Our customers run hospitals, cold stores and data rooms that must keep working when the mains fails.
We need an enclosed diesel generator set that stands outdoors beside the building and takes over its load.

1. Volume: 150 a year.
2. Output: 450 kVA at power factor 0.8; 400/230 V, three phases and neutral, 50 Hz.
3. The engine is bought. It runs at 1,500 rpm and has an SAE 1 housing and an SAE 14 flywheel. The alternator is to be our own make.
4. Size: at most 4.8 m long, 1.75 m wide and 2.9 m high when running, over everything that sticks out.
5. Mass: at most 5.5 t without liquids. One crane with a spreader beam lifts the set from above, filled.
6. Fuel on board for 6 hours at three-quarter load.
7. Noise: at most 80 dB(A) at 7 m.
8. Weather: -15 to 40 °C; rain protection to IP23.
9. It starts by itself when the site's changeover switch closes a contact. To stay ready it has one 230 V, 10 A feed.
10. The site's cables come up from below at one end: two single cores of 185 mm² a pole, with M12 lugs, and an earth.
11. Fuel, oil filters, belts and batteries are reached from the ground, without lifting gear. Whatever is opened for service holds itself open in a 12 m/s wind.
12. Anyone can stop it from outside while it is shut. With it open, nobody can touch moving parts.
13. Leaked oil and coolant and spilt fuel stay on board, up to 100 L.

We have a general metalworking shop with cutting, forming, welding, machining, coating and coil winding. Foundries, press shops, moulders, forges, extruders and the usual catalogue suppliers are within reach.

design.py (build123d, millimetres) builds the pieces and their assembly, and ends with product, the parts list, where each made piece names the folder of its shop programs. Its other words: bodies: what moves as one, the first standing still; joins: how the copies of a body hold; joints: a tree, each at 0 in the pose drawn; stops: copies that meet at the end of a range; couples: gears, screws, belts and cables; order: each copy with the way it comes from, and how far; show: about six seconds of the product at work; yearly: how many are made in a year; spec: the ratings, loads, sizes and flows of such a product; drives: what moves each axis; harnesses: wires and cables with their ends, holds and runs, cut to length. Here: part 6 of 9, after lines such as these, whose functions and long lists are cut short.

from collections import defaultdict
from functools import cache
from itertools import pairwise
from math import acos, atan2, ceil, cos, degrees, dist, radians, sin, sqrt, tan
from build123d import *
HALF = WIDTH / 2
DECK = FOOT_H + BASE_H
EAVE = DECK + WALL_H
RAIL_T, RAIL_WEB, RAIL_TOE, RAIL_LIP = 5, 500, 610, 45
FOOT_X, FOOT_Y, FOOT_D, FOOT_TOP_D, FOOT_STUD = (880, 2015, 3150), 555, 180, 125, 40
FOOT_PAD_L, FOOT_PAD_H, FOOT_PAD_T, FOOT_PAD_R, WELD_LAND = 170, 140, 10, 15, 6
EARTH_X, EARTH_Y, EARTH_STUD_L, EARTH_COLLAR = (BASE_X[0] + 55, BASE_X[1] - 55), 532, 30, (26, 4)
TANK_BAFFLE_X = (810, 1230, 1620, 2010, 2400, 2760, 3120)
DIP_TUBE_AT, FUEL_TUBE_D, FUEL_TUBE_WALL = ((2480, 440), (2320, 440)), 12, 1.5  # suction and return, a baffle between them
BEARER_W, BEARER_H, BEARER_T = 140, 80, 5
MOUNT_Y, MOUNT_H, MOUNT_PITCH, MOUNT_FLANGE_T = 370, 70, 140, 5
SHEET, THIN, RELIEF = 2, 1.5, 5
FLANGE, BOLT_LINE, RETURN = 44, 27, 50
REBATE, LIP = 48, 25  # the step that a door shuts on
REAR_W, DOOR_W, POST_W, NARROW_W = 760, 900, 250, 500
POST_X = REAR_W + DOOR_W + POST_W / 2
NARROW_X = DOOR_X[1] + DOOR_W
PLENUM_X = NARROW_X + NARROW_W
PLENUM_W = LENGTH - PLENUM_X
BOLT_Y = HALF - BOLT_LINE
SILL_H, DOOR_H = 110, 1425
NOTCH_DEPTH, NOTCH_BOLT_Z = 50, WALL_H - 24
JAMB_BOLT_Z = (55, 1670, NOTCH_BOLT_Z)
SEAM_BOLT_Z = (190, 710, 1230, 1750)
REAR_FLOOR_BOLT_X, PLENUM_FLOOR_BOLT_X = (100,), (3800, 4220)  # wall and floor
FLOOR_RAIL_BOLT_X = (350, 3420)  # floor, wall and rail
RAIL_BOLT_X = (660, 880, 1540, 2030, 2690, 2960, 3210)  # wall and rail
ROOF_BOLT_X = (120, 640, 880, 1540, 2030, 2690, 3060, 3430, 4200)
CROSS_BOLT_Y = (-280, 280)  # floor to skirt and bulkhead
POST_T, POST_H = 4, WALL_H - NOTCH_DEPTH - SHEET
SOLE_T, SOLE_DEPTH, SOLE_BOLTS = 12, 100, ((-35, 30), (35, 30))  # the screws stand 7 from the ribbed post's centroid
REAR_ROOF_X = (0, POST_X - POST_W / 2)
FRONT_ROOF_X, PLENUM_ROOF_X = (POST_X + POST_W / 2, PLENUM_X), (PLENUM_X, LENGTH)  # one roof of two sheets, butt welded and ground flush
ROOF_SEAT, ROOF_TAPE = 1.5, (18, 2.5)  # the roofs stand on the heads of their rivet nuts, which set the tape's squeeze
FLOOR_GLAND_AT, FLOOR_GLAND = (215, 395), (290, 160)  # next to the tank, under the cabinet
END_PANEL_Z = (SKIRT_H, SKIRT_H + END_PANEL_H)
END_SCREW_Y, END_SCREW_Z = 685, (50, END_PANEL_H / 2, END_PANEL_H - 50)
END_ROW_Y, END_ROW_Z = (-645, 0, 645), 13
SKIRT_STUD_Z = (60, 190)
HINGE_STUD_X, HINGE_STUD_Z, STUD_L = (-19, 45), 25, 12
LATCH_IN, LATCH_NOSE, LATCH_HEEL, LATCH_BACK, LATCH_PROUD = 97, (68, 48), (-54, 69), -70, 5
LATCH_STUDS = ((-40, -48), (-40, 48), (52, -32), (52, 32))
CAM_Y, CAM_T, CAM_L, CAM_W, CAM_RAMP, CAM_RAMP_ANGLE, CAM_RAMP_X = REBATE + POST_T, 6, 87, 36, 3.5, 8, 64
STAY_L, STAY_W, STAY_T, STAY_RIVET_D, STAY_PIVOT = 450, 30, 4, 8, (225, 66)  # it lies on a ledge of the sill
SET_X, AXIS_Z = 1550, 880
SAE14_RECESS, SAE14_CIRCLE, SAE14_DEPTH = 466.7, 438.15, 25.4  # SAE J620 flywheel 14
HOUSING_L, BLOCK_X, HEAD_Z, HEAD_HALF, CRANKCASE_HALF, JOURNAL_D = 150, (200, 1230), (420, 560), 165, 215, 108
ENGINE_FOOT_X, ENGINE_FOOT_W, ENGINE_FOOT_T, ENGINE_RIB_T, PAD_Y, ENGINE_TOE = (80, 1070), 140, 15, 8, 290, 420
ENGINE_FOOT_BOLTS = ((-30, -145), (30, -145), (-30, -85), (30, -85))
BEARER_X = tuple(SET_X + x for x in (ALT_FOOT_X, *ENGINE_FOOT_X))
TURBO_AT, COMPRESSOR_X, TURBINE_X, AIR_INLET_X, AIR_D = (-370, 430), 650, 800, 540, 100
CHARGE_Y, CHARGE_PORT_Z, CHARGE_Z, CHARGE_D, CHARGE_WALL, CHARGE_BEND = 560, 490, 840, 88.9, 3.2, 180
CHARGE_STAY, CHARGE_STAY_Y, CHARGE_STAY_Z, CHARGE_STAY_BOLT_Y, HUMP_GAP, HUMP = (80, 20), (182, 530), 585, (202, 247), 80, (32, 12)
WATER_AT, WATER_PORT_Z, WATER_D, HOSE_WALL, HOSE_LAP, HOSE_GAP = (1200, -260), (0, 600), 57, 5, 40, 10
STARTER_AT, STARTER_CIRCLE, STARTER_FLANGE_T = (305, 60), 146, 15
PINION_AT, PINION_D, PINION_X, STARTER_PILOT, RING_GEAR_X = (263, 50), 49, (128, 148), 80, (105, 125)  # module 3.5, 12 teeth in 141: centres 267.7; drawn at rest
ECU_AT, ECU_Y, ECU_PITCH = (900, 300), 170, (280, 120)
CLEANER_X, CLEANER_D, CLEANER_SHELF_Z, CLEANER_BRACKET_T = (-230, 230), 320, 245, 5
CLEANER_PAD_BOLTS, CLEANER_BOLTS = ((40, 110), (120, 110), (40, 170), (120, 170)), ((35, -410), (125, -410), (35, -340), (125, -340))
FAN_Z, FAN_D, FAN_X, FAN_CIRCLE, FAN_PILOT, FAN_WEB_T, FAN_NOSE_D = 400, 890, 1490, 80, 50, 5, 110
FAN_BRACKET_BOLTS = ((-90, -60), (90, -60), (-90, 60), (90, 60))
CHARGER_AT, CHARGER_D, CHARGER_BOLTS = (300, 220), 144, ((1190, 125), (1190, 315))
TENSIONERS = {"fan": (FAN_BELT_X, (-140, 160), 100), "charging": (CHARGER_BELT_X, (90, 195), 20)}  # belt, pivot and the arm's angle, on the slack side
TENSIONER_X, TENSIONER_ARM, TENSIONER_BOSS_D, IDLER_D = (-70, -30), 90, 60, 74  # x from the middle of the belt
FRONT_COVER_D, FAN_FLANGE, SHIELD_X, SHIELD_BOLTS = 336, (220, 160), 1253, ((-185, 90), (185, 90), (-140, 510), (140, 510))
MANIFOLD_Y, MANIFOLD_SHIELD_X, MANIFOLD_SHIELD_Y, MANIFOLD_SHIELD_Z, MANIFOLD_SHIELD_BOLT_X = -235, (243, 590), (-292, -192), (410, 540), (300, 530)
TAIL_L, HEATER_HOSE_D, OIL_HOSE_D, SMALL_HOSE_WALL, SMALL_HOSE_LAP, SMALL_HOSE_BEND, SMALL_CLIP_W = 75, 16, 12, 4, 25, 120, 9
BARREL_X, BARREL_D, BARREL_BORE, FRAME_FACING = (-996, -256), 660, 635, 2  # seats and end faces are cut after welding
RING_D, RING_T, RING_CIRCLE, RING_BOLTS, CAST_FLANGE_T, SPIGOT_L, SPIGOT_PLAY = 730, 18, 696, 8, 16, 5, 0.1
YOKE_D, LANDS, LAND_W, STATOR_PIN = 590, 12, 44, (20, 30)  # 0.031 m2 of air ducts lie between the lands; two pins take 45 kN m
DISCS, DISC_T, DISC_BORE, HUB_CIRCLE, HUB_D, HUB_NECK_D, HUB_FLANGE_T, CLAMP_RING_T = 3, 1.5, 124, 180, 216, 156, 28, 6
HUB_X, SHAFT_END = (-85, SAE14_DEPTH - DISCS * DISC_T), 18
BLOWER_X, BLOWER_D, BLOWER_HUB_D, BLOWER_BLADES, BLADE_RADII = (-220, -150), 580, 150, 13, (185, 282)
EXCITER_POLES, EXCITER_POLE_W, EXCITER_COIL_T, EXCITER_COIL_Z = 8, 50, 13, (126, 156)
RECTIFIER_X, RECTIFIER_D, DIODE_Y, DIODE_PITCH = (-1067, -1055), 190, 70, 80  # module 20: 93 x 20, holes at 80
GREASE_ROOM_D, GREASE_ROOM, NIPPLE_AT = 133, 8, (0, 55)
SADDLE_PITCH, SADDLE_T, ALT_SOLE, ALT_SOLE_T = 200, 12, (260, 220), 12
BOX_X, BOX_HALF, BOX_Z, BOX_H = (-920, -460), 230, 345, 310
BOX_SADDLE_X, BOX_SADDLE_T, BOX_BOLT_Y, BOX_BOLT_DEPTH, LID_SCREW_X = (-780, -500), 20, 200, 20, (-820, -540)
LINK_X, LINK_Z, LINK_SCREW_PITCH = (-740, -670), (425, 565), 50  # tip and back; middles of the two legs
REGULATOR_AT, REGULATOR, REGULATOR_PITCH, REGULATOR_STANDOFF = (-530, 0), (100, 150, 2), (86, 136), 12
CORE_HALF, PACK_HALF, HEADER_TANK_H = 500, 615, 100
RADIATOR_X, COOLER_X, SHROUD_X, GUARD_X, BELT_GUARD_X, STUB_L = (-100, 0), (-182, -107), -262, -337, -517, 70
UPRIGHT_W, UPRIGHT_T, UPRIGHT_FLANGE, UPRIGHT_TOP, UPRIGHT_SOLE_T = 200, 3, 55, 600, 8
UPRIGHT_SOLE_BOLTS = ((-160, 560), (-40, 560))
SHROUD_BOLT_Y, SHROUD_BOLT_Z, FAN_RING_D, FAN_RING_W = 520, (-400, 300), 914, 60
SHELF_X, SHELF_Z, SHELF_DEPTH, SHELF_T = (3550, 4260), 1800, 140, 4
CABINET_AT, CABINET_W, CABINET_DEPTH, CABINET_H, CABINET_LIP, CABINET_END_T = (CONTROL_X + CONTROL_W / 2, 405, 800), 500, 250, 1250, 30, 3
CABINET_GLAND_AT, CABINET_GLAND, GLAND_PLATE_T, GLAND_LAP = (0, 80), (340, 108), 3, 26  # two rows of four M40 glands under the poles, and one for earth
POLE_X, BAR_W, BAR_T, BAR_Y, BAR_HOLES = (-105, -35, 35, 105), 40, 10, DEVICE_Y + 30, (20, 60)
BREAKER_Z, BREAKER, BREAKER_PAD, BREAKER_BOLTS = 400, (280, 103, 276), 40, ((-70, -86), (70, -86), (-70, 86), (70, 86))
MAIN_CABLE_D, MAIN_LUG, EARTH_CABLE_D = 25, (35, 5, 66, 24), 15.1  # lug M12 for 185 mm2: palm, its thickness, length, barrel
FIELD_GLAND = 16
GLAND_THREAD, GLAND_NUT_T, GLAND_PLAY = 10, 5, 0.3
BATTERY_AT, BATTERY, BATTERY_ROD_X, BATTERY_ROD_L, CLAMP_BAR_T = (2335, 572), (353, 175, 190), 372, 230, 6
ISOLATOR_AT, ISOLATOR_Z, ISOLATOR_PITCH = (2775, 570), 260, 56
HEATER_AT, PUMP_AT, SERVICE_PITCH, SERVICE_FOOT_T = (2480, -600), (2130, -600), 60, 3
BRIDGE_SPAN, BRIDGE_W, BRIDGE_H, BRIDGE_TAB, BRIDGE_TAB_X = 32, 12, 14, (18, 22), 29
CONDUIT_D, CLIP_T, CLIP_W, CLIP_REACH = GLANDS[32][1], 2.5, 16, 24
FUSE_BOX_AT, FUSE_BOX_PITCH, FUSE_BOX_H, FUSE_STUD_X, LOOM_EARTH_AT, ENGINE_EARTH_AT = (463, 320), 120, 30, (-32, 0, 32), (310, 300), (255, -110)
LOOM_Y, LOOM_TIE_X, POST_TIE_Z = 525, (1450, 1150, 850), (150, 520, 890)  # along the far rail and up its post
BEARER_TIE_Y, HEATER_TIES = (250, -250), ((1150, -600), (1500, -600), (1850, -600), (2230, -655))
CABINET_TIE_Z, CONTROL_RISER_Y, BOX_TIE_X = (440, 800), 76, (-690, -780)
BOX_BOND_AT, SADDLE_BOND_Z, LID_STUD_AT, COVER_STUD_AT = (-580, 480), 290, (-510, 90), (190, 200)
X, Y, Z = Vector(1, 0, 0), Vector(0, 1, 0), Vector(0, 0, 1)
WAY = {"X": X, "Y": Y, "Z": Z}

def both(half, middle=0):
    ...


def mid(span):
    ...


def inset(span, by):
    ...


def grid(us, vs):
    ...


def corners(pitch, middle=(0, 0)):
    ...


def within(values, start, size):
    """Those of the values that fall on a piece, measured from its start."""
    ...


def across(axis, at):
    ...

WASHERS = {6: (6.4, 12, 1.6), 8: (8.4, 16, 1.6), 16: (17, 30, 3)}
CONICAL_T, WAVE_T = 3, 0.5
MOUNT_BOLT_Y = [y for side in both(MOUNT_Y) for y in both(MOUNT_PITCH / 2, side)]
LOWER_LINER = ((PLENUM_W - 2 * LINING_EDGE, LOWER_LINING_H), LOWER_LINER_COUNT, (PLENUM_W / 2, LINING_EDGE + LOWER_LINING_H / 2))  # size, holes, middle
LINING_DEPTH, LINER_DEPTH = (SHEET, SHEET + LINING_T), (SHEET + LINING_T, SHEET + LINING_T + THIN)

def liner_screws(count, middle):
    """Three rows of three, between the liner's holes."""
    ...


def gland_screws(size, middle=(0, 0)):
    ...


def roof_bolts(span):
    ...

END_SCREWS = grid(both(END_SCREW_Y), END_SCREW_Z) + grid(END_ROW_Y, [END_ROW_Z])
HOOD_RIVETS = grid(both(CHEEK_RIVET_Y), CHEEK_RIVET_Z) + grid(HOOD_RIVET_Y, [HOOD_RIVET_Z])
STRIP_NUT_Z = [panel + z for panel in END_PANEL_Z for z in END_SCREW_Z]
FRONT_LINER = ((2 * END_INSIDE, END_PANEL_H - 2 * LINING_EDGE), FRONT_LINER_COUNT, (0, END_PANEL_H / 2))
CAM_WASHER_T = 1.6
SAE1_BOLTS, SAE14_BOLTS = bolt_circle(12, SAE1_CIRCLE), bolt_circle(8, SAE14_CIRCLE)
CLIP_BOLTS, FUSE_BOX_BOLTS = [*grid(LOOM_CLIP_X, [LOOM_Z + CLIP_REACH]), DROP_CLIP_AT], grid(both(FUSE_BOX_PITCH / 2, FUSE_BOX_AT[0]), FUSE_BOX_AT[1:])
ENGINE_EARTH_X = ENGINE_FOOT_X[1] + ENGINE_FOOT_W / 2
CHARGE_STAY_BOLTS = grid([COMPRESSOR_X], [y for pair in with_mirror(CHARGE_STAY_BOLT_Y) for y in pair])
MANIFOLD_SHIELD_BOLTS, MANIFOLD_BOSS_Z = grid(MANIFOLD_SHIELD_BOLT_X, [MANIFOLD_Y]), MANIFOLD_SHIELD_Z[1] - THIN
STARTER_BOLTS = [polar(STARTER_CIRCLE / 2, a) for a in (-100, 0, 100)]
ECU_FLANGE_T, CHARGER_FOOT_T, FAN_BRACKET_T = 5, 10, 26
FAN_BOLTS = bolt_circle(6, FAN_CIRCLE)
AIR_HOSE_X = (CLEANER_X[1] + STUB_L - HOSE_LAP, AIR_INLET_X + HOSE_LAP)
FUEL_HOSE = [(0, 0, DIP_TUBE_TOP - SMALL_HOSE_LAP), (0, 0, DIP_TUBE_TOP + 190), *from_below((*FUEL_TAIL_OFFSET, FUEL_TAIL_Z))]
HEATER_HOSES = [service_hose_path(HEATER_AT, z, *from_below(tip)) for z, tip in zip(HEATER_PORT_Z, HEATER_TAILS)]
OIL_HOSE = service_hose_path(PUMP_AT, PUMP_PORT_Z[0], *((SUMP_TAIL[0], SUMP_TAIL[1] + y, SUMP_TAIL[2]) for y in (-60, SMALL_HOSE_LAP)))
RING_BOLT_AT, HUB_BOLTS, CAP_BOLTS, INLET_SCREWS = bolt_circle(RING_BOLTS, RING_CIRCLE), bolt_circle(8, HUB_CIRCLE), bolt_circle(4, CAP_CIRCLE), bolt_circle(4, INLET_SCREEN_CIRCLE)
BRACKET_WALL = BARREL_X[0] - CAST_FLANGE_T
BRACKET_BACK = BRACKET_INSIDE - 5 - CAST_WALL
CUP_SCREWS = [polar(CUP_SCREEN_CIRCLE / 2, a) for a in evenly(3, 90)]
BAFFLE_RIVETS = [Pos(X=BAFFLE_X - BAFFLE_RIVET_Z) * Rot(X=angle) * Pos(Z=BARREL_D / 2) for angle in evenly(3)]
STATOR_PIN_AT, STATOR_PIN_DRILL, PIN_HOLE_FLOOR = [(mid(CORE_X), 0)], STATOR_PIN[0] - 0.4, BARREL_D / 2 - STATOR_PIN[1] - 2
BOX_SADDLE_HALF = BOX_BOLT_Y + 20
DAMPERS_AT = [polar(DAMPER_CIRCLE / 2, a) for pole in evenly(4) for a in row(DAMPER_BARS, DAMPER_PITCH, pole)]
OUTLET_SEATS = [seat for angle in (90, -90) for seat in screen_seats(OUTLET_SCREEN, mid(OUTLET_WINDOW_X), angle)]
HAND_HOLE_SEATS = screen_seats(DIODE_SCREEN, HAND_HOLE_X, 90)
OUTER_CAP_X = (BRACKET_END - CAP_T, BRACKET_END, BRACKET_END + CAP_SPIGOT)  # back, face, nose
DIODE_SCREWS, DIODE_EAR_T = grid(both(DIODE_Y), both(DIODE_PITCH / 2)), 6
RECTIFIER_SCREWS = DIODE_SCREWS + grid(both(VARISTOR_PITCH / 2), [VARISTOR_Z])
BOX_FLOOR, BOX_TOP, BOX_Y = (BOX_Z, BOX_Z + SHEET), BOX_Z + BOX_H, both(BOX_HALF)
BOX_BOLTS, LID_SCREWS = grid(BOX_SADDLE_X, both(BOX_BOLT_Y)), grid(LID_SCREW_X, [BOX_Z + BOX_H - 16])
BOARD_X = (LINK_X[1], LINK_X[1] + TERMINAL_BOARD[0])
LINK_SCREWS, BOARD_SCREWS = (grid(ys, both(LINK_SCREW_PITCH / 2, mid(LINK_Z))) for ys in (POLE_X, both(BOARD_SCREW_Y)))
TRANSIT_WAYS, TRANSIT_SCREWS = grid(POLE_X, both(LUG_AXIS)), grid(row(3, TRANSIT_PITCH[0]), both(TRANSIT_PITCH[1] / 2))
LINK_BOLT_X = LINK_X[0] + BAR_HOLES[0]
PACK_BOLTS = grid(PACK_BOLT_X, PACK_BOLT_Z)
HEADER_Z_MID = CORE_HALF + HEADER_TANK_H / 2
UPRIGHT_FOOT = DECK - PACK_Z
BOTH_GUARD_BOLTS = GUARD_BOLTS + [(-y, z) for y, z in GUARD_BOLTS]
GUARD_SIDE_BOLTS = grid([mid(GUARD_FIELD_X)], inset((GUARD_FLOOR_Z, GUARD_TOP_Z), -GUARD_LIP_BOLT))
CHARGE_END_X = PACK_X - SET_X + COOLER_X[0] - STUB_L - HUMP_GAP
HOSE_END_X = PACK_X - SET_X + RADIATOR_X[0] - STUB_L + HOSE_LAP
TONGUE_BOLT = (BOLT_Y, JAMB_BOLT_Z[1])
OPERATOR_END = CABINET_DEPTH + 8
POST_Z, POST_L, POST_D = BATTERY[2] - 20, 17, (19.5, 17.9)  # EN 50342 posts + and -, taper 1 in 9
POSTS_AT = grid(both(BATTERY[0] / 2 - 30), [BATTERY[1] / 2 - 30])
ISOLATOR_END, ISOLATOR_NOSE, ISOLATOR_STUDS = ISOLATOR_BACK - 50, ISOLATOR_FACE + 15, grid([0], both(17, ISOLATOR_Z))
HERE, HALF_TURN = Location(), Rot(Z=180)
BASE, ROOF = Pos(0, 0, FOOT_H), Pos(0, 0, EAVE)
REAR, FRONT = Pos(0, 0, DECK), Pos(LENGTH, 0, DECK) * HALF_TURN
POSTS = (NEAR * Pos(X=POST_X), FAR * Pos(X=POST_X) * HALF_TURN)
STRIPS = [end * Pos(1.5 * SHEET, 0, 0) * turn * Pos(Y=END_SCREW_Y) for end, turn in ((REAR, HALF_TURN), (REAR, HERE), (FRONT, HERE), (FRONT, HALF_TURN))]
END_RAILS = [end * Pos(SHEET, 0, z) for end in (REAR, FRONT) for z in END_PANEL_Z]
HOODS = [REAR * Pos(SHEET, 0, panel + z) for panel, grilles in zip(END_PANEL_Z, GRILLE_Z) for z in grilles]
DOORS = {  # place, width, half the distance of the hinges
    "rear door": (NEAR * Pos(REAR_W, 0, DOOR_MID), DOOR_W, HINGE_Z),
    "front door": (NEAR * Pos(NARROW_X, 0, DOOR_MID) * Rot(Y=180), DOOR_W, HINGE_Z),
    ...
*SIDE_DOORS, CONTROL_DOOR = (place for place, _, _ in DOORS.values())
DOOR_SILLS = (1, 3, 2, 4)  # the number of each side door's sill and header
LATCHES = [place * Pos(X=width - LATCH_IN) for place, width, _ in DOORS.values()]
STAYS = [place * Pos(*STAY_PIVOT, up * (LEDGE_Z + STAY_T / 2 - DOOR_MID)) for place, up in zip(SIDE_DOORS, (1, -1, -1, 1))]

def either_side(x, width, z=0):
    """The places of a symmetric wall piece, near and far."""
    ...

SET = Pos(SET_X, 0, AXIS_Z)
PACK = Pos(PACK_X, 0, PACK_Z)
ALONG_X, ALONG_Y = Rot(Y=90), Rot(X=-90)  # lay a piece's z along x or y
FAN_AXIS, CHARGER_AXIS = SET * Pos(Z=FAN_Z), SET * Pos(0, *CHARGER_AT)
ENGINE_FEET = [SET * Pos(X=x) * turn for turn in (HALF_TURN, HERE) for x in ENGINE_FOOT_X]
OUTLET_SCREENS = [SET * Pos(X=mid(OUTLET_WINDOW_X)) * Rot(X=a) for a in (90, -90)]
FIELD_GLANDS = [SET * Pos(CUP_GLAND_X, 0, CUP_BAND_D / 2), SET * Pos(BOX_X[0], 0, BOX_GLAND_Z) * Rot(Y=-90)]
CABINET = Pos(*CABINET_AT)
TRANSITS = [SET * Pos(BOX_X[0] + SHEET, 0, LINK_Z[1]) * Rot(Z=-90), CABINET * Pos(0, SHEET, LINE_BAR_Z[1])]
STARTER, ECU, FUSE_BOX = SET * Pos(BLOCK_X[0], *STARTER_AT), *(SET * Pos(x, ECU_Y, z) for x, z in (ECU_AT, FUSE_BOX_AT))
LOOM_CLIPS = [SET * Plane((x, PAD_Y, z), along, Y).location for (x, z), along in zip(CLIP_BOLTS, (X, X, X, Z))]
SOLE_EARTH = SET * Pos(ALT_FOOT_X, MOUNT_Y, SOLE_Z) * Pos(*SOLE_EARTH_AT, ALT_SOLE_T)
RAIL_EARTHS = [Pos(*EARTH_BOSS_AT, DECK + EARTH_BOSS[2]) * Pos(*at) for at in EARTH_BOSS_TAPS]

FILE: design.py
BOX_BOND, SADDLE_BOND = (SET * Pos(at) * ALONG_Y for at in ((BOX_BOND_AT[0], BOX_HALF, BOX_BOND_AT[1]), (BOX_SADDLE_X[1], BOX_SADDLE_HALF, SADDLE_BOND_Z)))
LID_STUD, COVER_STUD = SET * Pos(*LID_STUD_AT, BOX_TOP + SHEET) * Rot(X=180), CABINET * Pos(COVER_STUD_AT[0], CABINET_DEPTH, COVER_STUD_AT[1]) * Rot(X=90)
BATTERIES, ISOLATOR, HEATER, PUMP = (Pos(*at, DECK) for at in (BATTERY_AT, ISOLATOR_AT, HEATER_AT, PUMP_AT))
BREAKER_HANDLE, ISOLATOR_KEY = CABINET * Pos(0, OPERATOR_END, BREAKER_Z), ISOLATOR * Pos(0, ISOLATOR_NOSE, ISOLATOR_Z)
BATTERY_POSTS = [BATTERIES * Pos(middle + x, y, SHEET + POST_Z) for middle in both(BATTERY[0] / 2) for x, y in POSTS_AT]
AIR_HOSE = SET * Pos(AIR_HOSE_X[0], *TURBO_AT) * ALONG_X
CHARGE_HOSES = [SET * Pos(COMPRESSOR_X, y, CHARGE_PORT_Z - HOSE_LAP) for y in both(CHARGE_Y)]
HUMP_HOSES = [SET * Pos(CHARGE_END_X - HOSE_LAP, y, CHARGE_Z) * ALONG_X * Rot(Z=90) for y in both(CHARGE_Y)]
COOLANT_CLIPS = [place for port, way in zip(WATER_PORT_Z, (-1, 1)) for place in (
    SET * Pos(*WATER_AT, port - way * HOSE_LAP / 2) * HALF_TURN, SET * Pos(HOSE_END_X - HOSE_LAP / 2, WATER_AT[1], FAN_Z + way * HEADER_Z_MID) * ALONG_X)]
TENSIONER_PLACES = [SET * Pos(mid(span), *pivot) * Rot(X=angle) for span, pivot, angle in TENSIONERS.values()]
IDLERS = [place * Pos(Y=TENSIONER_ARM) for place in TENSIONER_PLACES]
CHARGE_PIPES = [SET * Pos(COMPRESSOR_X, y, CHARGE_Z) for y in both(CHARGE_Y)]
FUEL_HOSES = [Pos(*at, AXIS_Z) for at in DIP_TUBE_AT]


def round_shaft(x, angles):
    return [SET * Pos(X=x) * Rot(X=angle) for angle in angles]


def hose_ends(place, length):
    """Where the clips of a straight hose lie."""
    return [place * Pos(Z=z) for z in inset((0, length), HOSE_LAP / 2)]


CHARGE_CLIPS = [end for hoses, gap in ((CHARGE_HOSES, HOSE_GAP), (HUMP_HOSES, HUMP_GAP)) for place in hoses for end in hose_ends(place, 2 * HOSE_LAP + gap)]


def copies(piece, places):
    return [place * piece for place in places]


# ================================================================ order of assembly, with its fasteners and joins
FASTENERS = defaultdict(list)  # the places of each kind of fastener, entered step by step
BODIES = defaultdict(list)
JOINS = []
BRIDGES = {}
AWAY = 4500  # a way in that starts clear of the whole set
INBOARD, OUTBOARD, FORWARD = [(0, -40, 0)], [(0, AWAY, 0)], [(RETURN, 0, 0)]
OVER_SILL, UNDER_RAIL = SILL_H + 2 * LIP, [(0, 0, -RAIL_LIP), *OUTBOARD]


def named(piece, *numbers):
    return [f"{piece}-{n}" for n in numbers]


def series(piece, count, first=1):
    return named(piece, *range(first, first + count))


def listed(names):
    return [names] if isinstance(names, str) else list(names)


def heading(place, way):
    return [round(c, 6) for c in (place * Pos(way)).position - place.position]


def put(names, way, travel=AWAY, then=(), **joined):
    """A step. then: further moves outward; weld=, glue=, press= and so on name what its copies are joined to."""
    JOINS.extend([name, other, how] for how, others in joined.items() for name in listed(names) for other in listed(others))
    if isinstance(way, str):
        return {"put": listed(names), "in_place": way}
    if then:
        return {"put": listed(names), "path": [[c * travel for c in way], *(list(move) for move in then)]}
    return {"put": listed(names), "from": list(way), "travel": travel}


def flat(steps):
    return [step for item in steps for step in (flat(item) if isinstance(item, list) else [item])]


def group(name, steps, way, travel=AWAY, then=()):
    return [{"group": name, "steps": flat(steps)}, put("@" + name, way, travel, then)]


def seats(way, at, points, frame=HERE):
    """Places on the plane at that coordinate, their z along way ("+X", "-Z", ...)."""
    axis, normal = way[1], WAY[way[1]] * (1 if way[0] == "+" else -1)
    return [frame * Plane(across(axis, at).from_local_coords(p), z_dir=normal).location for p in points]


def behind(places, grip):
    return [place * Pos(Z=-grip) * Rot(X=180) for place in places]


def fit(piece, places, travel, body=None, then=(), middle=0, **joined):
    """Enters copies of a fastener, which come in along their own axis. then: further moves, mirrored for those before y = middle."""
    names = series(piece, len(places), len(FASTENERS[piece]) + 1)
    FASTENERS[piece] += places
    if body:
        BODIES[body] += names
    sides = defaultdict(list)
    for name, place in zip(names, places):
        sides[-1 if then and place.position.Y < middle else 1].append(name)
    return [put(some, heading(places[0], Z), travel, [(x, side * y, z) for x, y, z in then], **joined) for side, some in sides.items()]


def screws(d, length, places, body=None, then=(), middle=0):
    return fit(f"Screw M{d}x{length}", places, length + 1, body, then, middle)


def nuts(d, places, travel=20, body=None, then=(), middle=0):
    return fit(f"Nut M{d}", places, travel, body, then, middle)


def bolts(d, length, places, grip, head=(), nut=(), middle=0):
    return screws(d, length, places, then=head, middle=middle) + nuts(d, behind(places, grip), length - grip + 1, then=nut, middle=middle)


def earth_stud(place, sheet):
    return fit("Earth stud", [place], 20, weld=sheet) + nuts(6, [place])


def rivet_nuts(d, places, sheet):
    return fit(f"Rivet nut M{d}", places, 15, crimp=sheet)


def washered(d, length, places):
    return fit(f"Washer M{d}", places, 10) + screws(d, length, [place * Pos(Z=WASHERS[d][2]) for place in places])


def bar_bolts(length, places, grip=None, then=()):
    """M12 at a bar joint, with a conical washer under its head; with a grip it takes a nut."""
    steps = fit("Conical washer", places, MAIN_LUG[3], then=then) + fit(f"Screw M12x{length}", [place * Pos(Z=CONICAL_T) for place in places], length + MAIN_LUG[3], then=then)
    return steps + (nuts(12, behind(places, grip), length - grip, then=then) if grip else [])


def lug_pairs(places, then=()):
    """Two lugs back to back on a bar; each place lies in the middle of the bar, its x along the cables."""
    grip = BAR_T + 2 * MAIN_LUG[1]
    return [*(fit("Cable lug", [place * Rot(X=turn) * Pos(Z=BAR_T / 2) for place in places], 10, then=then) for turn in (180, 0)),
            bar_bolts(40, [place * Pos(Z=grip / 2) for place in places], grip, then)]


def transit(n, place):
    return [put(f"Cable transit-{n}", heading(place, Y), 30), put(f"Transit frame-{n}", heading(place, Y), 30), screws(6, 16, seats("-Y", -SHEET, TRANSIT_SCREWS, place))]


def from_front(place):
    """The way through the cabinet's open front to a place on its floor or side."""
    return [(CABINET_AT[0] - place.position.X, 0, 100), *OUTBOARD]


def cabinet_gland(thread, places, wall):
    return fit(f"Gland M{thread}", places, 2 * GLAND_THREAD) + fit(f"Gland nut M{thread}", behind(places, wall), GLAND_THREAD, then=from_front(places[0]))


def tie_bridges(kind, on, **places):
    """Each keyword names a row of bridges, and gives their places: z off the face, x along the cable."""
    steps = []
    for name, some in places.items():
        steps += fit(f"{kind} tie bridge", some, CABINET_LIP + BRIDGE_H, weld=on)
        BRIDGES[name] = list(zip(steps[-1]["put"], some))
    return steps

def base_steps():
    rails, baffles = ["Near rail-1", "Far rail-1"], series("Tank baffle", len(TANK_BAFFLE_X))
    feet, pad_top = grid(FOOT_X, both(FOOT_Y)), RAIL_T + FOOT_PAD_T
    steps = [
        put("Tank tub-1", Z),
        put(baffles, Z, weld="Tank tub-1"),
        put("Tank rear-1", -X, weld="Tank tub-1"),
        put("Tank front-1", X, weld="Tank tub-1"),
        put("Tank lid-1", Z, weld=["Tank tub-1", "Tank rear-1", "Tank front-1", *baffles]),
        put(series("Drain socket", 2), -X, weld="Tank rear-1"),
        put(["Filler neck-1", "Sender boss-1", *series("Tube boss", 3)], Z, weld="Tank lid-1"),
        *(put(pipe, Z, weld=boss) for pipe, boss in zip([*series("Dip tube", 2), "Vent pipe-1"], series("Tube boss", 3))),
        put(rails[0], -Y, weld=["Tank tub-1", "Tank rear-1", "Tank front-1"]),
        put(rails[1], Y, weld=["Tank tub-1", "Tank rear-1", "Tank front-1"]),
        put(series("Gusset", 3), X, weld=rails[0]),
        put(series("Gusset", 3, 4), X, weld=rails[1]),
        *(fit("Post doubler", [post * Pos(*at, -RAIL_T) * Rot(Y=180) for at in SOLE_BOLTS], RAIL_LIP, then=OUTBOARD, weld=[name, gusset])
          for post, name, gusset in zip(POSTS, rails, named("Gusset", 2, 5))),
        put(series("Foot pad", 3), -Y, weld=rails[0]),
        put(series("Foot pad", 3, 4), Y, weld=rails[1]),
        *(fit("Site earth stud", seats("+Z", RAIL_T, grid(EARTH_X, [y]), BASE), EARTH_STUD_L, then=OUTBOARD, weld=name) for name, y in zip(rails, both(EARTH_Y))),
        put("Earth boss-1", Z, weld=rails[1]),
        put("Rear end plate-1", -X, weld=rails[0]),
        put("Rear end plate-2", -X, weld=rails[1]),
        put("Front end plate-1", X, weld=rails),
        tie_bridges("Base", rails[0], near_rail=[Pos(*at, DECK) for at in HEATER_TIES]),
        tie_bridges("Base", rails[1], far_rail=[Pos(x, LOOM_Y, DECK) * HALF_TURN for x in LOOM_TIE_X]),
    ]
    for n, x in enumerate(BEARER_X, 1):
        weld_nuts = seats("-Z", DECK - BEARER_T, grid([x], MOUNT_BOLT_Y))
        steps += group(f"bearer {n}", [put(f"Bearer-{n}", Z, weld=rails), fit("Weld nut M12", weld_nuts, 100, weld=f"Bearer-{n}")], Z)
    return steps + [
        tie_bridges("Base", "Bearer-1", bearer=[Plane((BEARER_X[0] - BEARER_W / 2, y, DECK - BEARER_H / 2), -Y, -X).location for y in BEARER_TIE_Y]),
        put(series("Foot", 6), -Z, 100),
        bar_bolts(20, RAIL_EARTHS),
        fit("Washer M16", seats("+Z", pad_top, feet, BASE), FOOT_STUD, then=OUTBOARD),
        nuts(16, seats("+Z", pad_top + WASHERS[16][2], feet, BASE), FOOT_STUD, then=OUTBOARD),
        nuts(12, seats("+Z", RAIL_T + EARTH_COLLAR[1], grid(EARTH_X, both(EARTH_Y)), BASE), EARTH_STUD_L, then=OUTBOARD),
        put(series("Drain plug", 2), -X),
        put(["Filler cap-1", "Level sender-1", *series("Mount", 6)], Z),
        screws(12, 25, seats("+Z", DECK + MOUNT_FLANGE_T, grid(BEARER_X, MOUNT_BOLT_Y))),
    ]


def corner_panel(panel, strip, linings, inward, *fittings):
    """A corner panel gets its strip and fittings, is coated, then gets rivet nuts and lining."""
    end = (REAR, FRONT)[strip > 2]
    y = (end.inverse() * STRIPS[strip - 1]).position.Y
    return [put(panel, Z), put(f"Corner strip-{strip}", inward, weld=panel), *(put(f, inward, weld=panel) for f in fittings),
            rivet_nuts(8, seats("-X", SHEET, grid([y], STRIP_NUT_Z), end), f"Corner strip-{strip}"), put(linings, inward, glue=panel)]


def lined(panel, lining, outward):
    return group(panel.lower(), [put(panel, Z), put(lining, -outward, glue=panel)], outward)


def railed(panel, number, end):
    rail_name = f"End rail-{number}"
    return [put(panel, Z), put(rail_name, heading(end, X), weld=panel),
            rivet_nuts(8, seats("-X", 0, grid(END_ROW_Y, [END_ROW_Z]), END_RAILS[number - 1]), rail_name)]


def lifting_frame_steps():
    BODIES["stop button"].append("Stop button-1")
    return [
        *group("lifting frame", [
            put("Lifting beam-1", Z),
            put(series("Lifting eye", 2), -Z, weld="Lifting beam-1"),
            put("Near post-1", -Y, weld="Lifting beam-1"),
            put("Far post-1", Y, weld="Lifting beam-1"),
            put(series("Post rib", 2), -Z, weld=["Near post-1", "Lifting beam-1"]),
            put(series("Post rib", 2, 3), -Z, weld=["Far post-1", "Lifting beam-1"]),
            put("Post sole-1", -Z, weld=["Near post-1", *series("Post rib", 2)]),
            put("Post sole-2", -Z, weld=["Far post-1", *series("Post rib", 2, 3)]),
            put("Gutter-1", Z, weld=["Lifting beam-1", "Near post-1", "Far post-1"]),
            tie_bridges("Post", "Far post-1", post=[Plane((POST_X, HALF - POST_T, DECK + z), Z, -Y).location for z in POST_TIE_Z])], Z),
        screws(16, 40, [seat for post in POSTS for seat in seats("+Z", SOLE_T, SOLE_BOLTS, post)], then=[(0, -SOLE_DEPTH, 0), (-POST_W, 0, POST_W), *OUTBOARD]),
        put(["Stop switch-1", "Stop button-1"], Y),
        put("Stop nut-1", -Y, SOLE_DEPTH, [X * POST_W]),
    ]


def sill_steps(n, door_name):
    pivot = Pos(STAYS[n - 1].position) * Pos(Z=STAY_T / 2)
    BODIES[door_name + " stay"].append(f"Door stay-{n}")
    return group(door_name + " sill", [put(f"Sill-{DOOR_SILLS[n - 1]}", Z), put(f"Door stay-{n}", Z), fit("Wave washer", [pivot], 10),
                                       fit("Stay rivet", [pivot * Pos(Z=WAVE_T)], 20)], heading(SIDE_DOORS[n - 1], -Y))


def wall_steps():
    sides, floor, past_sill = both(BOLT_Y), DECK + 2 * SHEET, [(0, -70, 0)]
    gland, jambs = gland_screws(FLOOR_GLAND, FLOOR_GLAND_AT), grid(sides, JAMB_BOLT_Z)
    near_liner, far_liner = (bolts(6, 60, seats("-Y", 0, liner_screws(*LOWER_LINER[1:]), place), LINER_DEPTH[1]) for place in either_side(PLENUM_X, PLENUM_W))
    steps = [
        *(sill_steps(n, name) for n, name in zip(range(1, 5), DOORS)),
        *(step for n in range(1, 5) for step in lined(f"Header-{n}", f"Header lining-{n}", -Y if n % 2 else Y)),
        *lined("Near narrow panel-1", "Narrow lining-1", -Y),
        *lined("Far narrow panel-1", "Narrow lining-2", Y),
        *group("near rear wall", corner_panel("Near rear panel-1", 1, "Near rear lining-1", Y), -Y),
        *group("rear floor", [put("Rear floor-1", Z), rivet_nuts(6, seats("+Z", floor, gland), "Rear floor-1"), put("Floor gland plate-1", Z),
                              screws(6, 16, seats("+Z", floor + GLAND_PLATE_T, gland))], Z, 12, [Y * 90, -X * AWAY]),
        *group("far rear wall", corner_panel("Far rear panel-1", 2, "Far rear lining-1", -Y, "Control frame-1"), Y),
        *group("near plenum wall", corner_panel("Near plenum panel-1", 3, ["Lower plenum lining-1", "Upper plenum lining-1"], Y, "Near shelf-1")
               + [put("Lower plenum liner-1", Y), *near_liner], -Y),
        put("Plenum floor-1", Y),
        *group("far plenum wall", corner_panel("Far plenum panel-1", 4, ["Lower plenum lining-2", "Upper plenum lining-2"], -Y, "Far shelf-1")
               + [put("Lower plenum liner-2", -Y), *far_liner], Y),
        *bolts(8, 20, seats("+Z", DECK + SHEET, grid(RAIL_BOLT_X, sides)), SHEET + RAIL_T, INBOARD),
        *bolts(8, 20, seats("+Z", floor, grid(FLOOR_RAIL_BOLT_X, sides)), 2 * SHEET + RAIL_T, [*INBOARD, -X * 30]),
        *bolts(8, 16, seats("-Z", DECK, grid(REAR_FLOOR_BOLT_X, sides)), 2 * SHEET, nut=INBOARD),
        *bolts(8, 16, seats("-Z", DECK, grid(PLENUM_FLOOR_BOLT_X, sides)), 2 * SHEET, nut=[(0, -SHELF_DEPTH, 0)]),
        *bolts(8, 16, seats("-X", REAR_W - SHEET, [at for at in jambs if at != TONGUE_BOLT], REAR), 2 * SHEET, [(0, -90, 0)], past_sill),
        *bolts(8, 16, seats("-X", NARROW_X - SHEET, jambs, REAR), 2 * SHEET, past_sill, past_sill),
        *bolts(8, 20, seats("-X", REAR_W - SHEET - CABINET_END_T, [TONGUE_BOLT], REAR), 2 * SHEET + CABINET_END_T, INBOARD, INBOARD),
        *bolts(8, 16, seats("-X", PLENUM_X - SHEET, grid(sides, SEAM_BOLT_Z), REAR), 3 * SHEET, INBOARD, INBOARD + FORWARD),
    ]
    for turn in (HERE, HALF_TURN):
        post = Pos(POST_X, 0, DECK) * turn
        steps += bolts(8, 16, seats("-X", POST_W / 2 - POST_T, grid(sides, within(JAMB_BOLT_Z, 0, POST_H)), post), POST_T + SHEET,
                       [(0, -SOLE_DEPTH, 0), heading(post, X * RETURN)], INBOARD)
        steps += [fit("Gutter screw", notch := seats("-X", POST_W / 2 - SHEET, grid(sides, [NOTCH_BOLT_Z]), post), 20), nuts(8, behind(notch, 2 * SHEET), then=INBOARD)]
    for n, end in enumerate((REAR, FRONT), 1):
        studs = grid(both(END_SCREW_Y), SKIRT_STUD_Z)
        steps += group(f"skirt {n}", [*railed(f"Skirt-{n}", 2 * n - 1, end), fit("Skirt stud", seats("+X", SHEET, studs, end), 20, weld=f"Skirt-{n}")], heading(end, -X))
        steps += [nuts(8, seats("+X", 2 * SHEET, studs, end)), *bolts(8, 16, seats("-Z", 0, grid([BOLT_LINE], CROSS_BOLT_Y), end), 2 * SHEET, nut=[heading(end, X * RETURN)])]
    return steps


def hood_steps(numbers):
    steps = []
    for n in numbers:
        hood = f"Hood-{n}"
        steps += group(f"hood {n}", [put(hood, Z), put(f"Hood divider-{n}", -X, weld=hood), put(f"Near hood cheek-{n}", -Y, weld=hood),
                                     put(f"Far hood cheek-{n}", Y, weld=hood), put(f"Hood lining-{n}", X, glue=hood)], X)
        steps.append(fit("Hood rivet", seats("-X", -SHEET, HOOD_RIVETS, HOODS[n - 1]), 10))
    return steps


def front_lining_steps(n, panel):
    places = seats("-X", 0, liner_screws(*FRONT_LINER[1:]), FRONT * Pos(Z=END_PANEL_Z[n - 1]))
    return [put(f"Front lining-{n}", -X, glue=panel), put(f"Front liner-{n}", -X), *bolts(6, 60, places, LINER_DEPTH[1])]


def end_and_roof_steps():
    def roof_nuts(span, roof):
        return fit("Roof nut", seats("-Z", ROOF_SEAT, roof_bolts(span), Pos(span[0], 0, EAVE)), 15, crimp=roof)

    return [
        *group("rear roof", [put("Rear roof-1", Z), put("Roof bow-1", -Z, weld="Rear roof-1"), roof_nuts(REAR_ROOF_X, "Rear roof-1"),
                             put([*series("Rear roof lining", 2), "Rear roof tape-1"], -Z, glue="Rear roof-1")], Z),
        *group("front roof", [
            put("Front roof-1", Z),
            put("Plenum roof-1", X, weld="Front roof-1"),
            put("Roof bow-2", -Z, weld="Front roof-1"),
            put("Roof bow-3", -Z, weld=["Front roof-1", "Plenum roof-1"]),
            put("Outlet grille-1", -Z, weld="Plenum roof-1"),
            roof_nuts(FRONT_ROOF_X, "Front roof-1"),
            roof_nuts(PLENUM_ROOF_X, "Plenum roof-1"),
            put(["Middle roof lining-1", "Front roof lining-1", "Front roof tape-1"], -Z, glue="Front roof-1"),
            put("Roof cap-1", Z, snap="Front roof-1")], Z),
        *(fit("Screw M8x16", seats("-Z", EAVE - SHEET, grid([x for x in ROOF_BOLT_X if (x > PLENUM_X) == plenum], both(BOLT_Y))), BOLT_LINE, then=moves)
          for plenum, moves in ((False, [(0, -120, 0), (0, 0, -230)]), (True, [(0, -120, 0)]))),  # through the open ends
        *group("lower intake", railed("Lower intake panel-1", 2, REAR) + hood_steps((1, 2, 3)), -X),
        *group("upper intake", [put("Upper intake panel-1", Z), *hood_steps((4, 5))], -X),
        *group("lower front", [*railed("Lower front panel-1", 4, FRONT), *front_lining_steps(1, "Lower front panel-1")], X),
        *group("upper front", [put("Upper front panel-1", Z), *front_lining_steps(2, "Upper front panel-1")], X),
        *(fit("Panel screw", [seat for z in END_PANEL_Z for seat in seats("-X", 0, END_SCREWS, end * Pos(Z=z))], 25) for end in (REAR, FRONT)),
    ]


def door_steps():
    steps = []
    for n, (name, (place, _, spread)) in enumerate(DOORS.items(), 1):
        inward, outward, latch = heading(place, Y), heading(place, -Y), name + " latch"
        leaves, feet = named("Hinge leaf", 2 * n - 1, 2 * n), named("Hinge foot", 2 * n - 1, 2 * n)
        stud_z = [z for hinge in both(spread) for z in both(HINGE_STUD_Z, hinge)]
        if place is CONTROL_DOOR:
            skin, angles, seal, frame = "Control door-1", series("Control door angle", 2), "Control door seal-1", "Control frame-1"
            inside = [put("Window tape-1", inward, glue=skin), put("Window pane-1", inward, glue="Window tape-1")]
        else:
            sill = DOOR_SILLS[n - 1]
            skin, angles, seal, frame = f"Door-{n}", series("Door angle", 2, 2 * n - 1), f"Door seal-{n}", [f"Sill-{sill}", f"Header-{sill}"]
            inside = [put(f"Door lining-{n}", inward, glue=skin)]
        BODIES[name] += [skin, *angles, f"Latch body-{n}", *leaves, *(step["put"][0] for step in inside)]
        BODIES[latch] += [f"Latch handle-{n}", f"Latch cam-{n}"]
        steps += [
            put(seal, outward, glue=frame),
            *group(name, [put(skin, Z), put(angles, inward, weld=skin), put([f"Latch body-{n}", f"Latch handle-{n}"], outward),
                          nuts(6, seats("+Y", SHEET, LATCH_STUDS, LATCHES[n - 1]), body=name),
                          *(put(pair, outward) for pair in zip(leaves, feet)),
                          nuts(6, seats("+Y", SHEET, grid([HINGE_STUD_X[1]], stud_z), place), body=name), *inside], outward),
            nuts(6, seats("+Y", SHEET, grid([HINGE_STUD_X[0]], stud_z), place), CAM_Y + RELIEF, then=[heading(place, X * LATCH_IN)]),
            put(f"Latch cam-{n}", inward, 10, [heading(place, -X * LATCH_IN)]),
            fit("Cam washer", seats("+Y", CAM_Y + CAM_T, [(0, 0)], LATCHES[n - 1]), 10, latch),
            screws(6, 16, seats("+Y", CAM_Y + CAM_T + CAM_WASHER_T, [(0, 0)], LATCHES[n - 1]), latch),
        ]
    return steps


SMALL_HOSES = {  # place, path, bore, what it joins to the engine
    "Fuel hose-1": (FUEL_HOSES[0], FUEL_HOSE, FUEL_TUBE_D, "Dip tube-1"),
    "Fuel hose-2": (FUEL_HOSES[1], FUEL_HOSE, FUEL_TUBE_D, "Dip tube-2"),
    "Heater feed hose-1": (SET, HEATER_HOSES[0], HEATER_HOSE_D, "Coolant heater-1"),
    "Heater return hose-1": (SET, HEATER_HOSES[1], HEATER_HOSE_D, "Coolant heater-1"),
    "Oil drain hose-1": (SET, OIL_HOSE, OIL_HOSE_D, "Sump pump-1"),
}


def small_hose_steps():
    """The clips hang on the tails while a hose is pushed onto both."""
    steps = []
    for name, (place, path, bore, unit) in SMALL_HOSES.items():
        for end, onward in (path[:2], path[:-3:-1]):
            clip = place * Plane(end, z_dir=Vector(onward) - Vector(end)).location * Pos(Z=SMALL_HOSE_LAP / 2)
            steps += fit(f"Hose clip {bore}", [clip], SMALL_HOSE_LAP, clamp=name)
        steps.append(put(name, "threaded", press=[unit, "Engine-1"]))
    return steps


def hose(name, clips, ways, ends, *way):
    """A hose takes its two clips, then is pushed on its first stub."""
    return group(name.lower(), [put(name, Z, press=ends), *(put(clip, w, 100, clamp=name) for clip, w in zip(clips, ways))], *way)


DIODES = ["Plus diode module-1", "Minus diode module-1"]


def alternator_steps():
    """The frame is welded first; it is then relieved, and bored and faced in one holding.

    The stator's leads are welded on, taped and impregnated with the winding, on the bench. They enter the barrel laid along its axis, ahead of the
    winding, and are led up through the window into the terminal box while both ends of the barrel are still open.
    """
    barrel, shaft = "Barrel-1", "Rotor shaft-1"
    bars, plates, wedges = series("Damper bar", len(DAMPERS_AT)), series("Damper plate", 2), series("Coil wedge", 8)
    frame = [
        put(barrel, Z),
        put("Barrel ring-1", -X, weld=barrel),
        put("Barrel ring-2", X, weld=barrel),
        put(series("Foot saddle", 2), -Z, weld=barrel),
        put(series("Alternator sole", 2), -Z, weld=series("Foot saddle", 2)),
        put(series("Box saddle", 2) + series("Barrel lug", 2), Z, weld=barrel),
        *(put(duct, Z, weld=barrel) for duct in series("Lead duct", 2)),
        *group("stator", [put("Stator core-1", Z, press=barrel), put("Stator winding-1", "wound", glue="Stator core-1")], X),
        *(fit("Stator pin", seats(way, y, STATOR_PIN_AT, SET), STATOR_PIN[1] + 1, press=[barrel, "Stator core-1"]) for way, y in zip(("-Y", "+Y"), both(BARREL_D / 2))),
        put("Air baffle-1", X),
        *(fit("Baffle rivet", [SET * seat], 20, stake="Air baffle-1") for seat in BAFFLE_RIVETS),
    ]
    rotor = [
        put(shaft, Z),
        *group("pole wheel", [put("Rotor core-1", Z, press=shaft), put(bars, X), put(plates[0], -X, weld=bars), put(plates[1], X, weld=bars),
                              put(series("Field coil", 4), "wound", glue="Rotor core-1"),
                              put(wedges[:4], -X, glue="Rotor core-1"), put(wedges[4:], X, glue="Rotor core-1")], -X),
        *group("exciter rotor", [put("Exciter rotor core-1", Z, press=shaft), put("Exciter winding-1", "wound", glue="Exciter rotor core-1")], -X),
        put("Rectifier key-1", Z),
        put("Rectifier plate-1", -X, press=shaft),
        put("Rectifier circlip-1", -X, snap=shaft),
        put([*DIODES, "Varistor-1"], -X),
        screws(5, 16, seats("-X", RECTIFIER_X[0] - DIODE_EAR_T, RECTIFIER_SCREWS, SET), "crank"),
        put("Inner bearing cap-1", -X),
        put(["Bearing inner ring-1", "Bearing outer ring-1"], -X),
        put("Circlip-1", -X, snap=shaft),
        put("Blower key-1", Z),
        put("Blower-1", X, press=shaft),
        put("Blower circlip-1", X, snap=shaft),
        put("Hub key-1", Z),
        put("Coupling hub-1", X, press=shaft),
        *(put(disc, X) for disc in series("Coupling disc", DISCS)),
        put("Clamp ring-1", X),
        screws(16, 35, seats("+X", SAE14_DEPTH + CLAMP_RING_T, HUB_BOLTS, SET), "crank"),
    ]
    BODIES["crank"] += [shaft, "Rotor core-1", *series("Field coil", 4), "Exciter rotor core-1", "Exciter winding-1", "Rectifier plate-1", *DIODES,
                        "Varistor-1", "Bearing inner ring-1", "Blower-1", "Hub key-1", "Coupling hub-1", *series("Coupling disc", DISCS), "Clamp ring-1", "Circlip-1",
                        *bars, *plates, *wedges, "Rectifier key-1", "Rectifier circlip-1", "Blower key-1", "Blower circlip-1"]
    box, regulator = "Terminal box-1", corners(REGULATOR_PITCH, REGULATOR_AT)
    terminal_box = [
        put(box, Z),
        put(series("Board cleat", 2), Z, weld=box),
        tie_bridges("Box", box, box=[SET * Pos(x, 0, BOX_FLOOR[1]) * HALF_TURN for x in BOX_TIE_X]),
        fit(f"Standoff M4x{REGULATOR_STANDOFF}", seats("+Z", BOX_Z, regulator, SET), 20, press=box),
        *(rivet_nuts(6, seats(way, y, LID_SCREWS, SET), box) for way, y in zip(("-Y", "+Y"), BOX_Y)),
        put("Lead grommet-1", Z, snap=box),
        bolts(8, 20, [BOX_BOND], SHEET, nut=[-Y * LIP, Z * AWAY]),
        put("Regulator board-1", Z),
        screws(4, 8, seats("+Z", BOX_Z + REGULATOR_STANDOFF + REGULATOR[2], regulator, SET)),
        transit(1, TRANSITS[0]),
        fit(f"Gland M{FIELD_GLAND}", FIELD_GLANDS[1:], 2 * GLAND_THREAD),
        fit(f"Gland nut M{FIELD_GLAND}", behind(FIELD_GLANDS[1:], SHEET), GLAND_THREAD, then=[X * 30, Z * AWAY]),
        put("Link barrier-1", Z),
        group("terminal board", [put("Terminal board-1", Z), put(series("Terminal link", 4), -X), screws(8, 30, seats("-X", LINK_X[1] - BAR_T, LINK_SCREWS, SET))], Z),
        washered(8, 40, seats("-X", BOARD_X[0], BOARD_SCREWS, SET)),
    ]
    return [
        *frame,
        *group("terminal box", terminal_box, Z),
        screws(8, 16, seats("+Z", BOX_FLOOR[1], BOX_BOLTS, SET)),
        screws(8, 16, [SADDLE_BOND]),
        *(lug_pairs([SET * Pos(LINK_BOLT_X, y, z) * HALF_TURN for y in POLE_X], [-X * 90, Z * AWAY]) for z in LINK_Z),
        *group("rotor", rotor, X),
        *group("end bracket", [put("Exciter field core-1", Z), put("Exciter magnet-1", -X, glue="Exciter field core-1"),
                               put(series("Exciter coil", EXCITER_POLES), "wound", glue="Exciter field core-1"),
                               put("End bracket-1", -X, press="Exciter field core-1"), fit(f"Gland M{FIELD_GLAND}", FIELD_GLANDS[:1], 2 * GLAND_THREAD)], -X),
        put("Diode screen-1", -Y),
        *(screws(6, 12, [SET * seat * Pos(Z=THIN)]) for seat in HAND_HOLE_SEATS),
        screws(12, 35, seats("-X", BRACKET_WALL, RING_BOLT_AT, SET)),
        put("Preload washer-1", -X),
        put(["Bearing cap-1", "Inlet screen-1", "Exciter screen-1"], -X),
        screws(8, 70, seats("-X", OUTER_CAP_X[0], CAP_BOLTS, SET)),
        fit("Grease nipple", seats("-X", OUTER_CAP_X[0], [NIPPLE_AT], SET), 10),
        screws(6, 12, seats("-X", BRACKET_WALL - THIN, INLET_SCREWS, SET) + seats("-X", BRACKET_BACK - THIN, CUP_SCREWS, SET)),
        put("Adaptor-1", X),
        screws(12, 35, seats("+X", BARREL_X[1] + CAST_FLANGE_T, RING_BOLT_AT, SET)),
        bar_bolts(20, [SOLE_EARTH]),
    ]


def power_unit_steps():
    BODIES["crank"].append("Crankshaft-1")
    BODIES["fan"] += ["Fan pulley-1", "Fan-1"]
    BODIES["charging rotor"].append("Charging pulley-1")
    for n, name in enumerate(TENSIONERS, 1):
        BODIES[name + " idler"].append(f"Idler-{n}")
    steps = [
        put(["Engine-1", "Crankshaft-1"], Z),
        put(series("Oil filter", 3), -Z, LIP, [-Y * AWAY]),
        put(["Fuel filter-1", "Water separator-1"], -Z),
        put("Starter-1", X, BLOCK_X[0] - PINION_X[0] + 2, OUTBOARD),
        put(["Engine control unit-1", "Fuse box-1", *series("Loom clip", len(LOOM_CLIPS))], Y),
        *(screws(12, 35, [seat]) for seat in seats("+X", STARTER_FLANGE_T, STARTER_BOLTS, STARTER)),
        screws(8, 20, seats("+Y", ECU_Y + ECU_FLANGE_T, corners(ECU_PITCH, ECU_AT) + FUSE_BOX_BOLTS, SET)),
        screws(8, 16, seats("+Y", PAD_Y + CLIP_T, CLIP_BOLTS, SET) + seats("+Y", ECU_Y, [LOOM_EARTH_AT], SET)),
        screws(12, 25, seats("+X", ENGINE_EARTH_X, [ENGINE_EARTH_AT], SET)),
        put(["Charging alternator-1", "Charging pulley-1"], Y),
        screws(10, 30, seats("+Y", CRANKCASE_HALF + CHARGER_FOOT_T, CHARGER_BOLTS, SET)),
        put("Belt shield-1", X),
        screws(8, 16, seats("+X", SHIELD_X + SHEET, SHIELD_BOLTS, SET)),
        *(put([f"Tensioner-{n}", f"Idler-{n}"], X) for n in (1, 2)),
        screws(10, 60, [place * Pos(X=TENSIONER_X[1]) * ALONG_X for place in TENSIONER_PLACES]),
        put(["Fan bracket-1", "Fan pulley-1"], X),
        screws(12, 45, seats("+X", BLOCK_X[1] + FAN_BRACKET_T, FAN_BRACKET_BOLTS, FAN_AXIS)),
        put(["Charging belt-1", "Fan belt-1"], "wound"),
        put("Fan-1", X),
        screws(10, 25, seats("+X", FAN_X + FAN_WEB_T, FAN_BOLTS, FAN_AXIS), "fan"),
        *group("alternator", alternator_steps(), -X),
        screws(10, 35, seats("-X", -CAST_FLANGE_T, SAE1_BOLTS, SET), then=OUTBOARD),
        *(fit("Screw M12x25", seats("-X", HUB_X[1], [(y, z) for y, z in SAE14_BOLTS if z * half > 0], SET), HUB_X[1] - BLOWER_X[1] - 12, "crank",
              [(0, 0, -40 * half), *OUTBOARD]) for half in (-1, 1)),  # through the adaptor's windows
    ]
    for n, screen in enumerate(OUTLET_SCREENS, 1):
        steps += [put(f"Outlet screen-{n}", heading(screen, Z)), *(screws(6, 12, [SET * seat * Pos(Z=THIN)]) for seat in OUTLET_SEATS[2 * n - 2:2 * n])]
    for n, foot in enumerate(ENGINE_FEET, 1):
        steps += group(f"engine foot {n}", [put(f"Engine foot-{n}", Z), put(series("Engine foot rib", 2, 2 * n - 1), Z, weld=f"Engine foot-{n}")], heading(foot, Y))
        steps.append(screws(16, 40, seats("+Y", PAD_Y + ENGINE_FOOT_T, ENGINE_FOOT_BOLTS, foot)))
    return [
        *group("power unit", steps, Z),
        screws(16, 35, seats("+Z", DECK + MOUNT_H + ENGINE_FOOT_T, grid(BEARER_X[1:], both(MOUNT_Y)))
               + seats("+Z", DECK + MOUNT_H + ALT_SOLE_T, grid(BEARER_X[:1], both(MOUNT_Y))), then=OUTBOARD),
    ]

def cooling_steps():
    sides = list(zip(("-Y", "+Y"), both(PACK_HALF + UPRIGHT_T)))
    pack = [
        put(["Radiator-1"], Z),
        *group("near upright", [put("Near upright-1", Z), put("Upright sole-1", -Z, weld="Near upright-1")], -Y),
        put("Charge cooler-1", Y),
        *group("far upright", [put("Far upright-1", Z), put("Upright sole-2", -Z, weld="Far upright-1")], Y),
        *(screws(10, 20, seats(way, y, PACK_BOLTS, PACK)) for way, y in sides),
        *group("shroud", [put("Shroud-1", Z), put("Fan ring-1", -X, weld="Shroud-1"), rivet_nuts(6, seats("-X", SHROUD_X, BOTH_GUARD_BOLTS, PACK), "Shroud-1")], -X),
        screws(8, 16, seats("-X", COOLER_X[0] - SHEET, grid(both(SHROUD_BOLT_Y), SHROUD_BOLT_Z), PACK)),
    ]
    steps = [
        put("Manifold shield-1", Z),
        screws(8, 16, seats("+Z", MANIFOLD_SHIELD_Z[1], MANIFOLD_SHIELD_BOLTS, SET)),
        *hose("Air hose-1", series("Air hose clip", 2), (-X, X), ["Engine-1", "Air cleaner-1"], -X),
        put("Cleaner bracket-1", -Y),
        screws(10, 25, seats("-Y", -PAD_Y - CLEANER_BRACKET_T, CLEANER_PAD_BOLTS, SET)),
        put("Air cleaner-1", -X, 100, [Z * AWAY]),
        screws(8, 20, seats("-Z", CLEANER_SHELF_Z - CLEANER_BRACKET_T, CLEANER_BOLTS, SET)),
        *hose("Top hose-1", named("Coolant hose clip", 3, 4), (-Z, X), ["Engine-1", "Radiator-1"], Z),
    ]
    for n in (1, 2):
        pipe = f"Charge pipe-{n}"
        steps += [*hose(f"Charge hose-{n}", series("Charge hose clip", 2, 2 * n - 1), (-Z, Z), ["Engine-1", pipe], Z),
                  *group(pipe.lower(), [put(pipe, Z), put(f"Hose bead-{2 * n - 1}", -Z, weld=pipe), put(f"Hose bead-{2 * n}", X, weld=pipe),
                                        put(f"Charge pipe stay-{n}", Y if n == 1 else -Y, weld=pipe)], Z),
                  screws(12, 40, seats("+Z", CHARGE_STAY_Z + CHARGE_STAY[1], CHARGE_STAY_BOLTS[2 * n - 2:2 * n], SET)),
                  *hose(f"Hump hose-{n}", series("Charge hose clip", 2, 2 * n + 3), (-X, X), [pipe, "Charge cooler-1"], X)]
    return steps + [
        *group("cooling pack", pack, X),
        *bolts(12, 30, seats("+Z", UPRIGHT_FOOT + UPRIGHT_SOLE_T, [(x, side * y) for side in (-1, 1) for x, y in UPRIGHT_SOLE_BOLTS], PACK), UPRIGHT_SOLE_T + RAIL_T, nut=UNDER_RAIL),
    ]


def guard_side_seats(side, y, points=GUARD_SIDE_BOLTS):
    return seats("+Y" if side > 0 else "-Y", side * y, points, PACK)
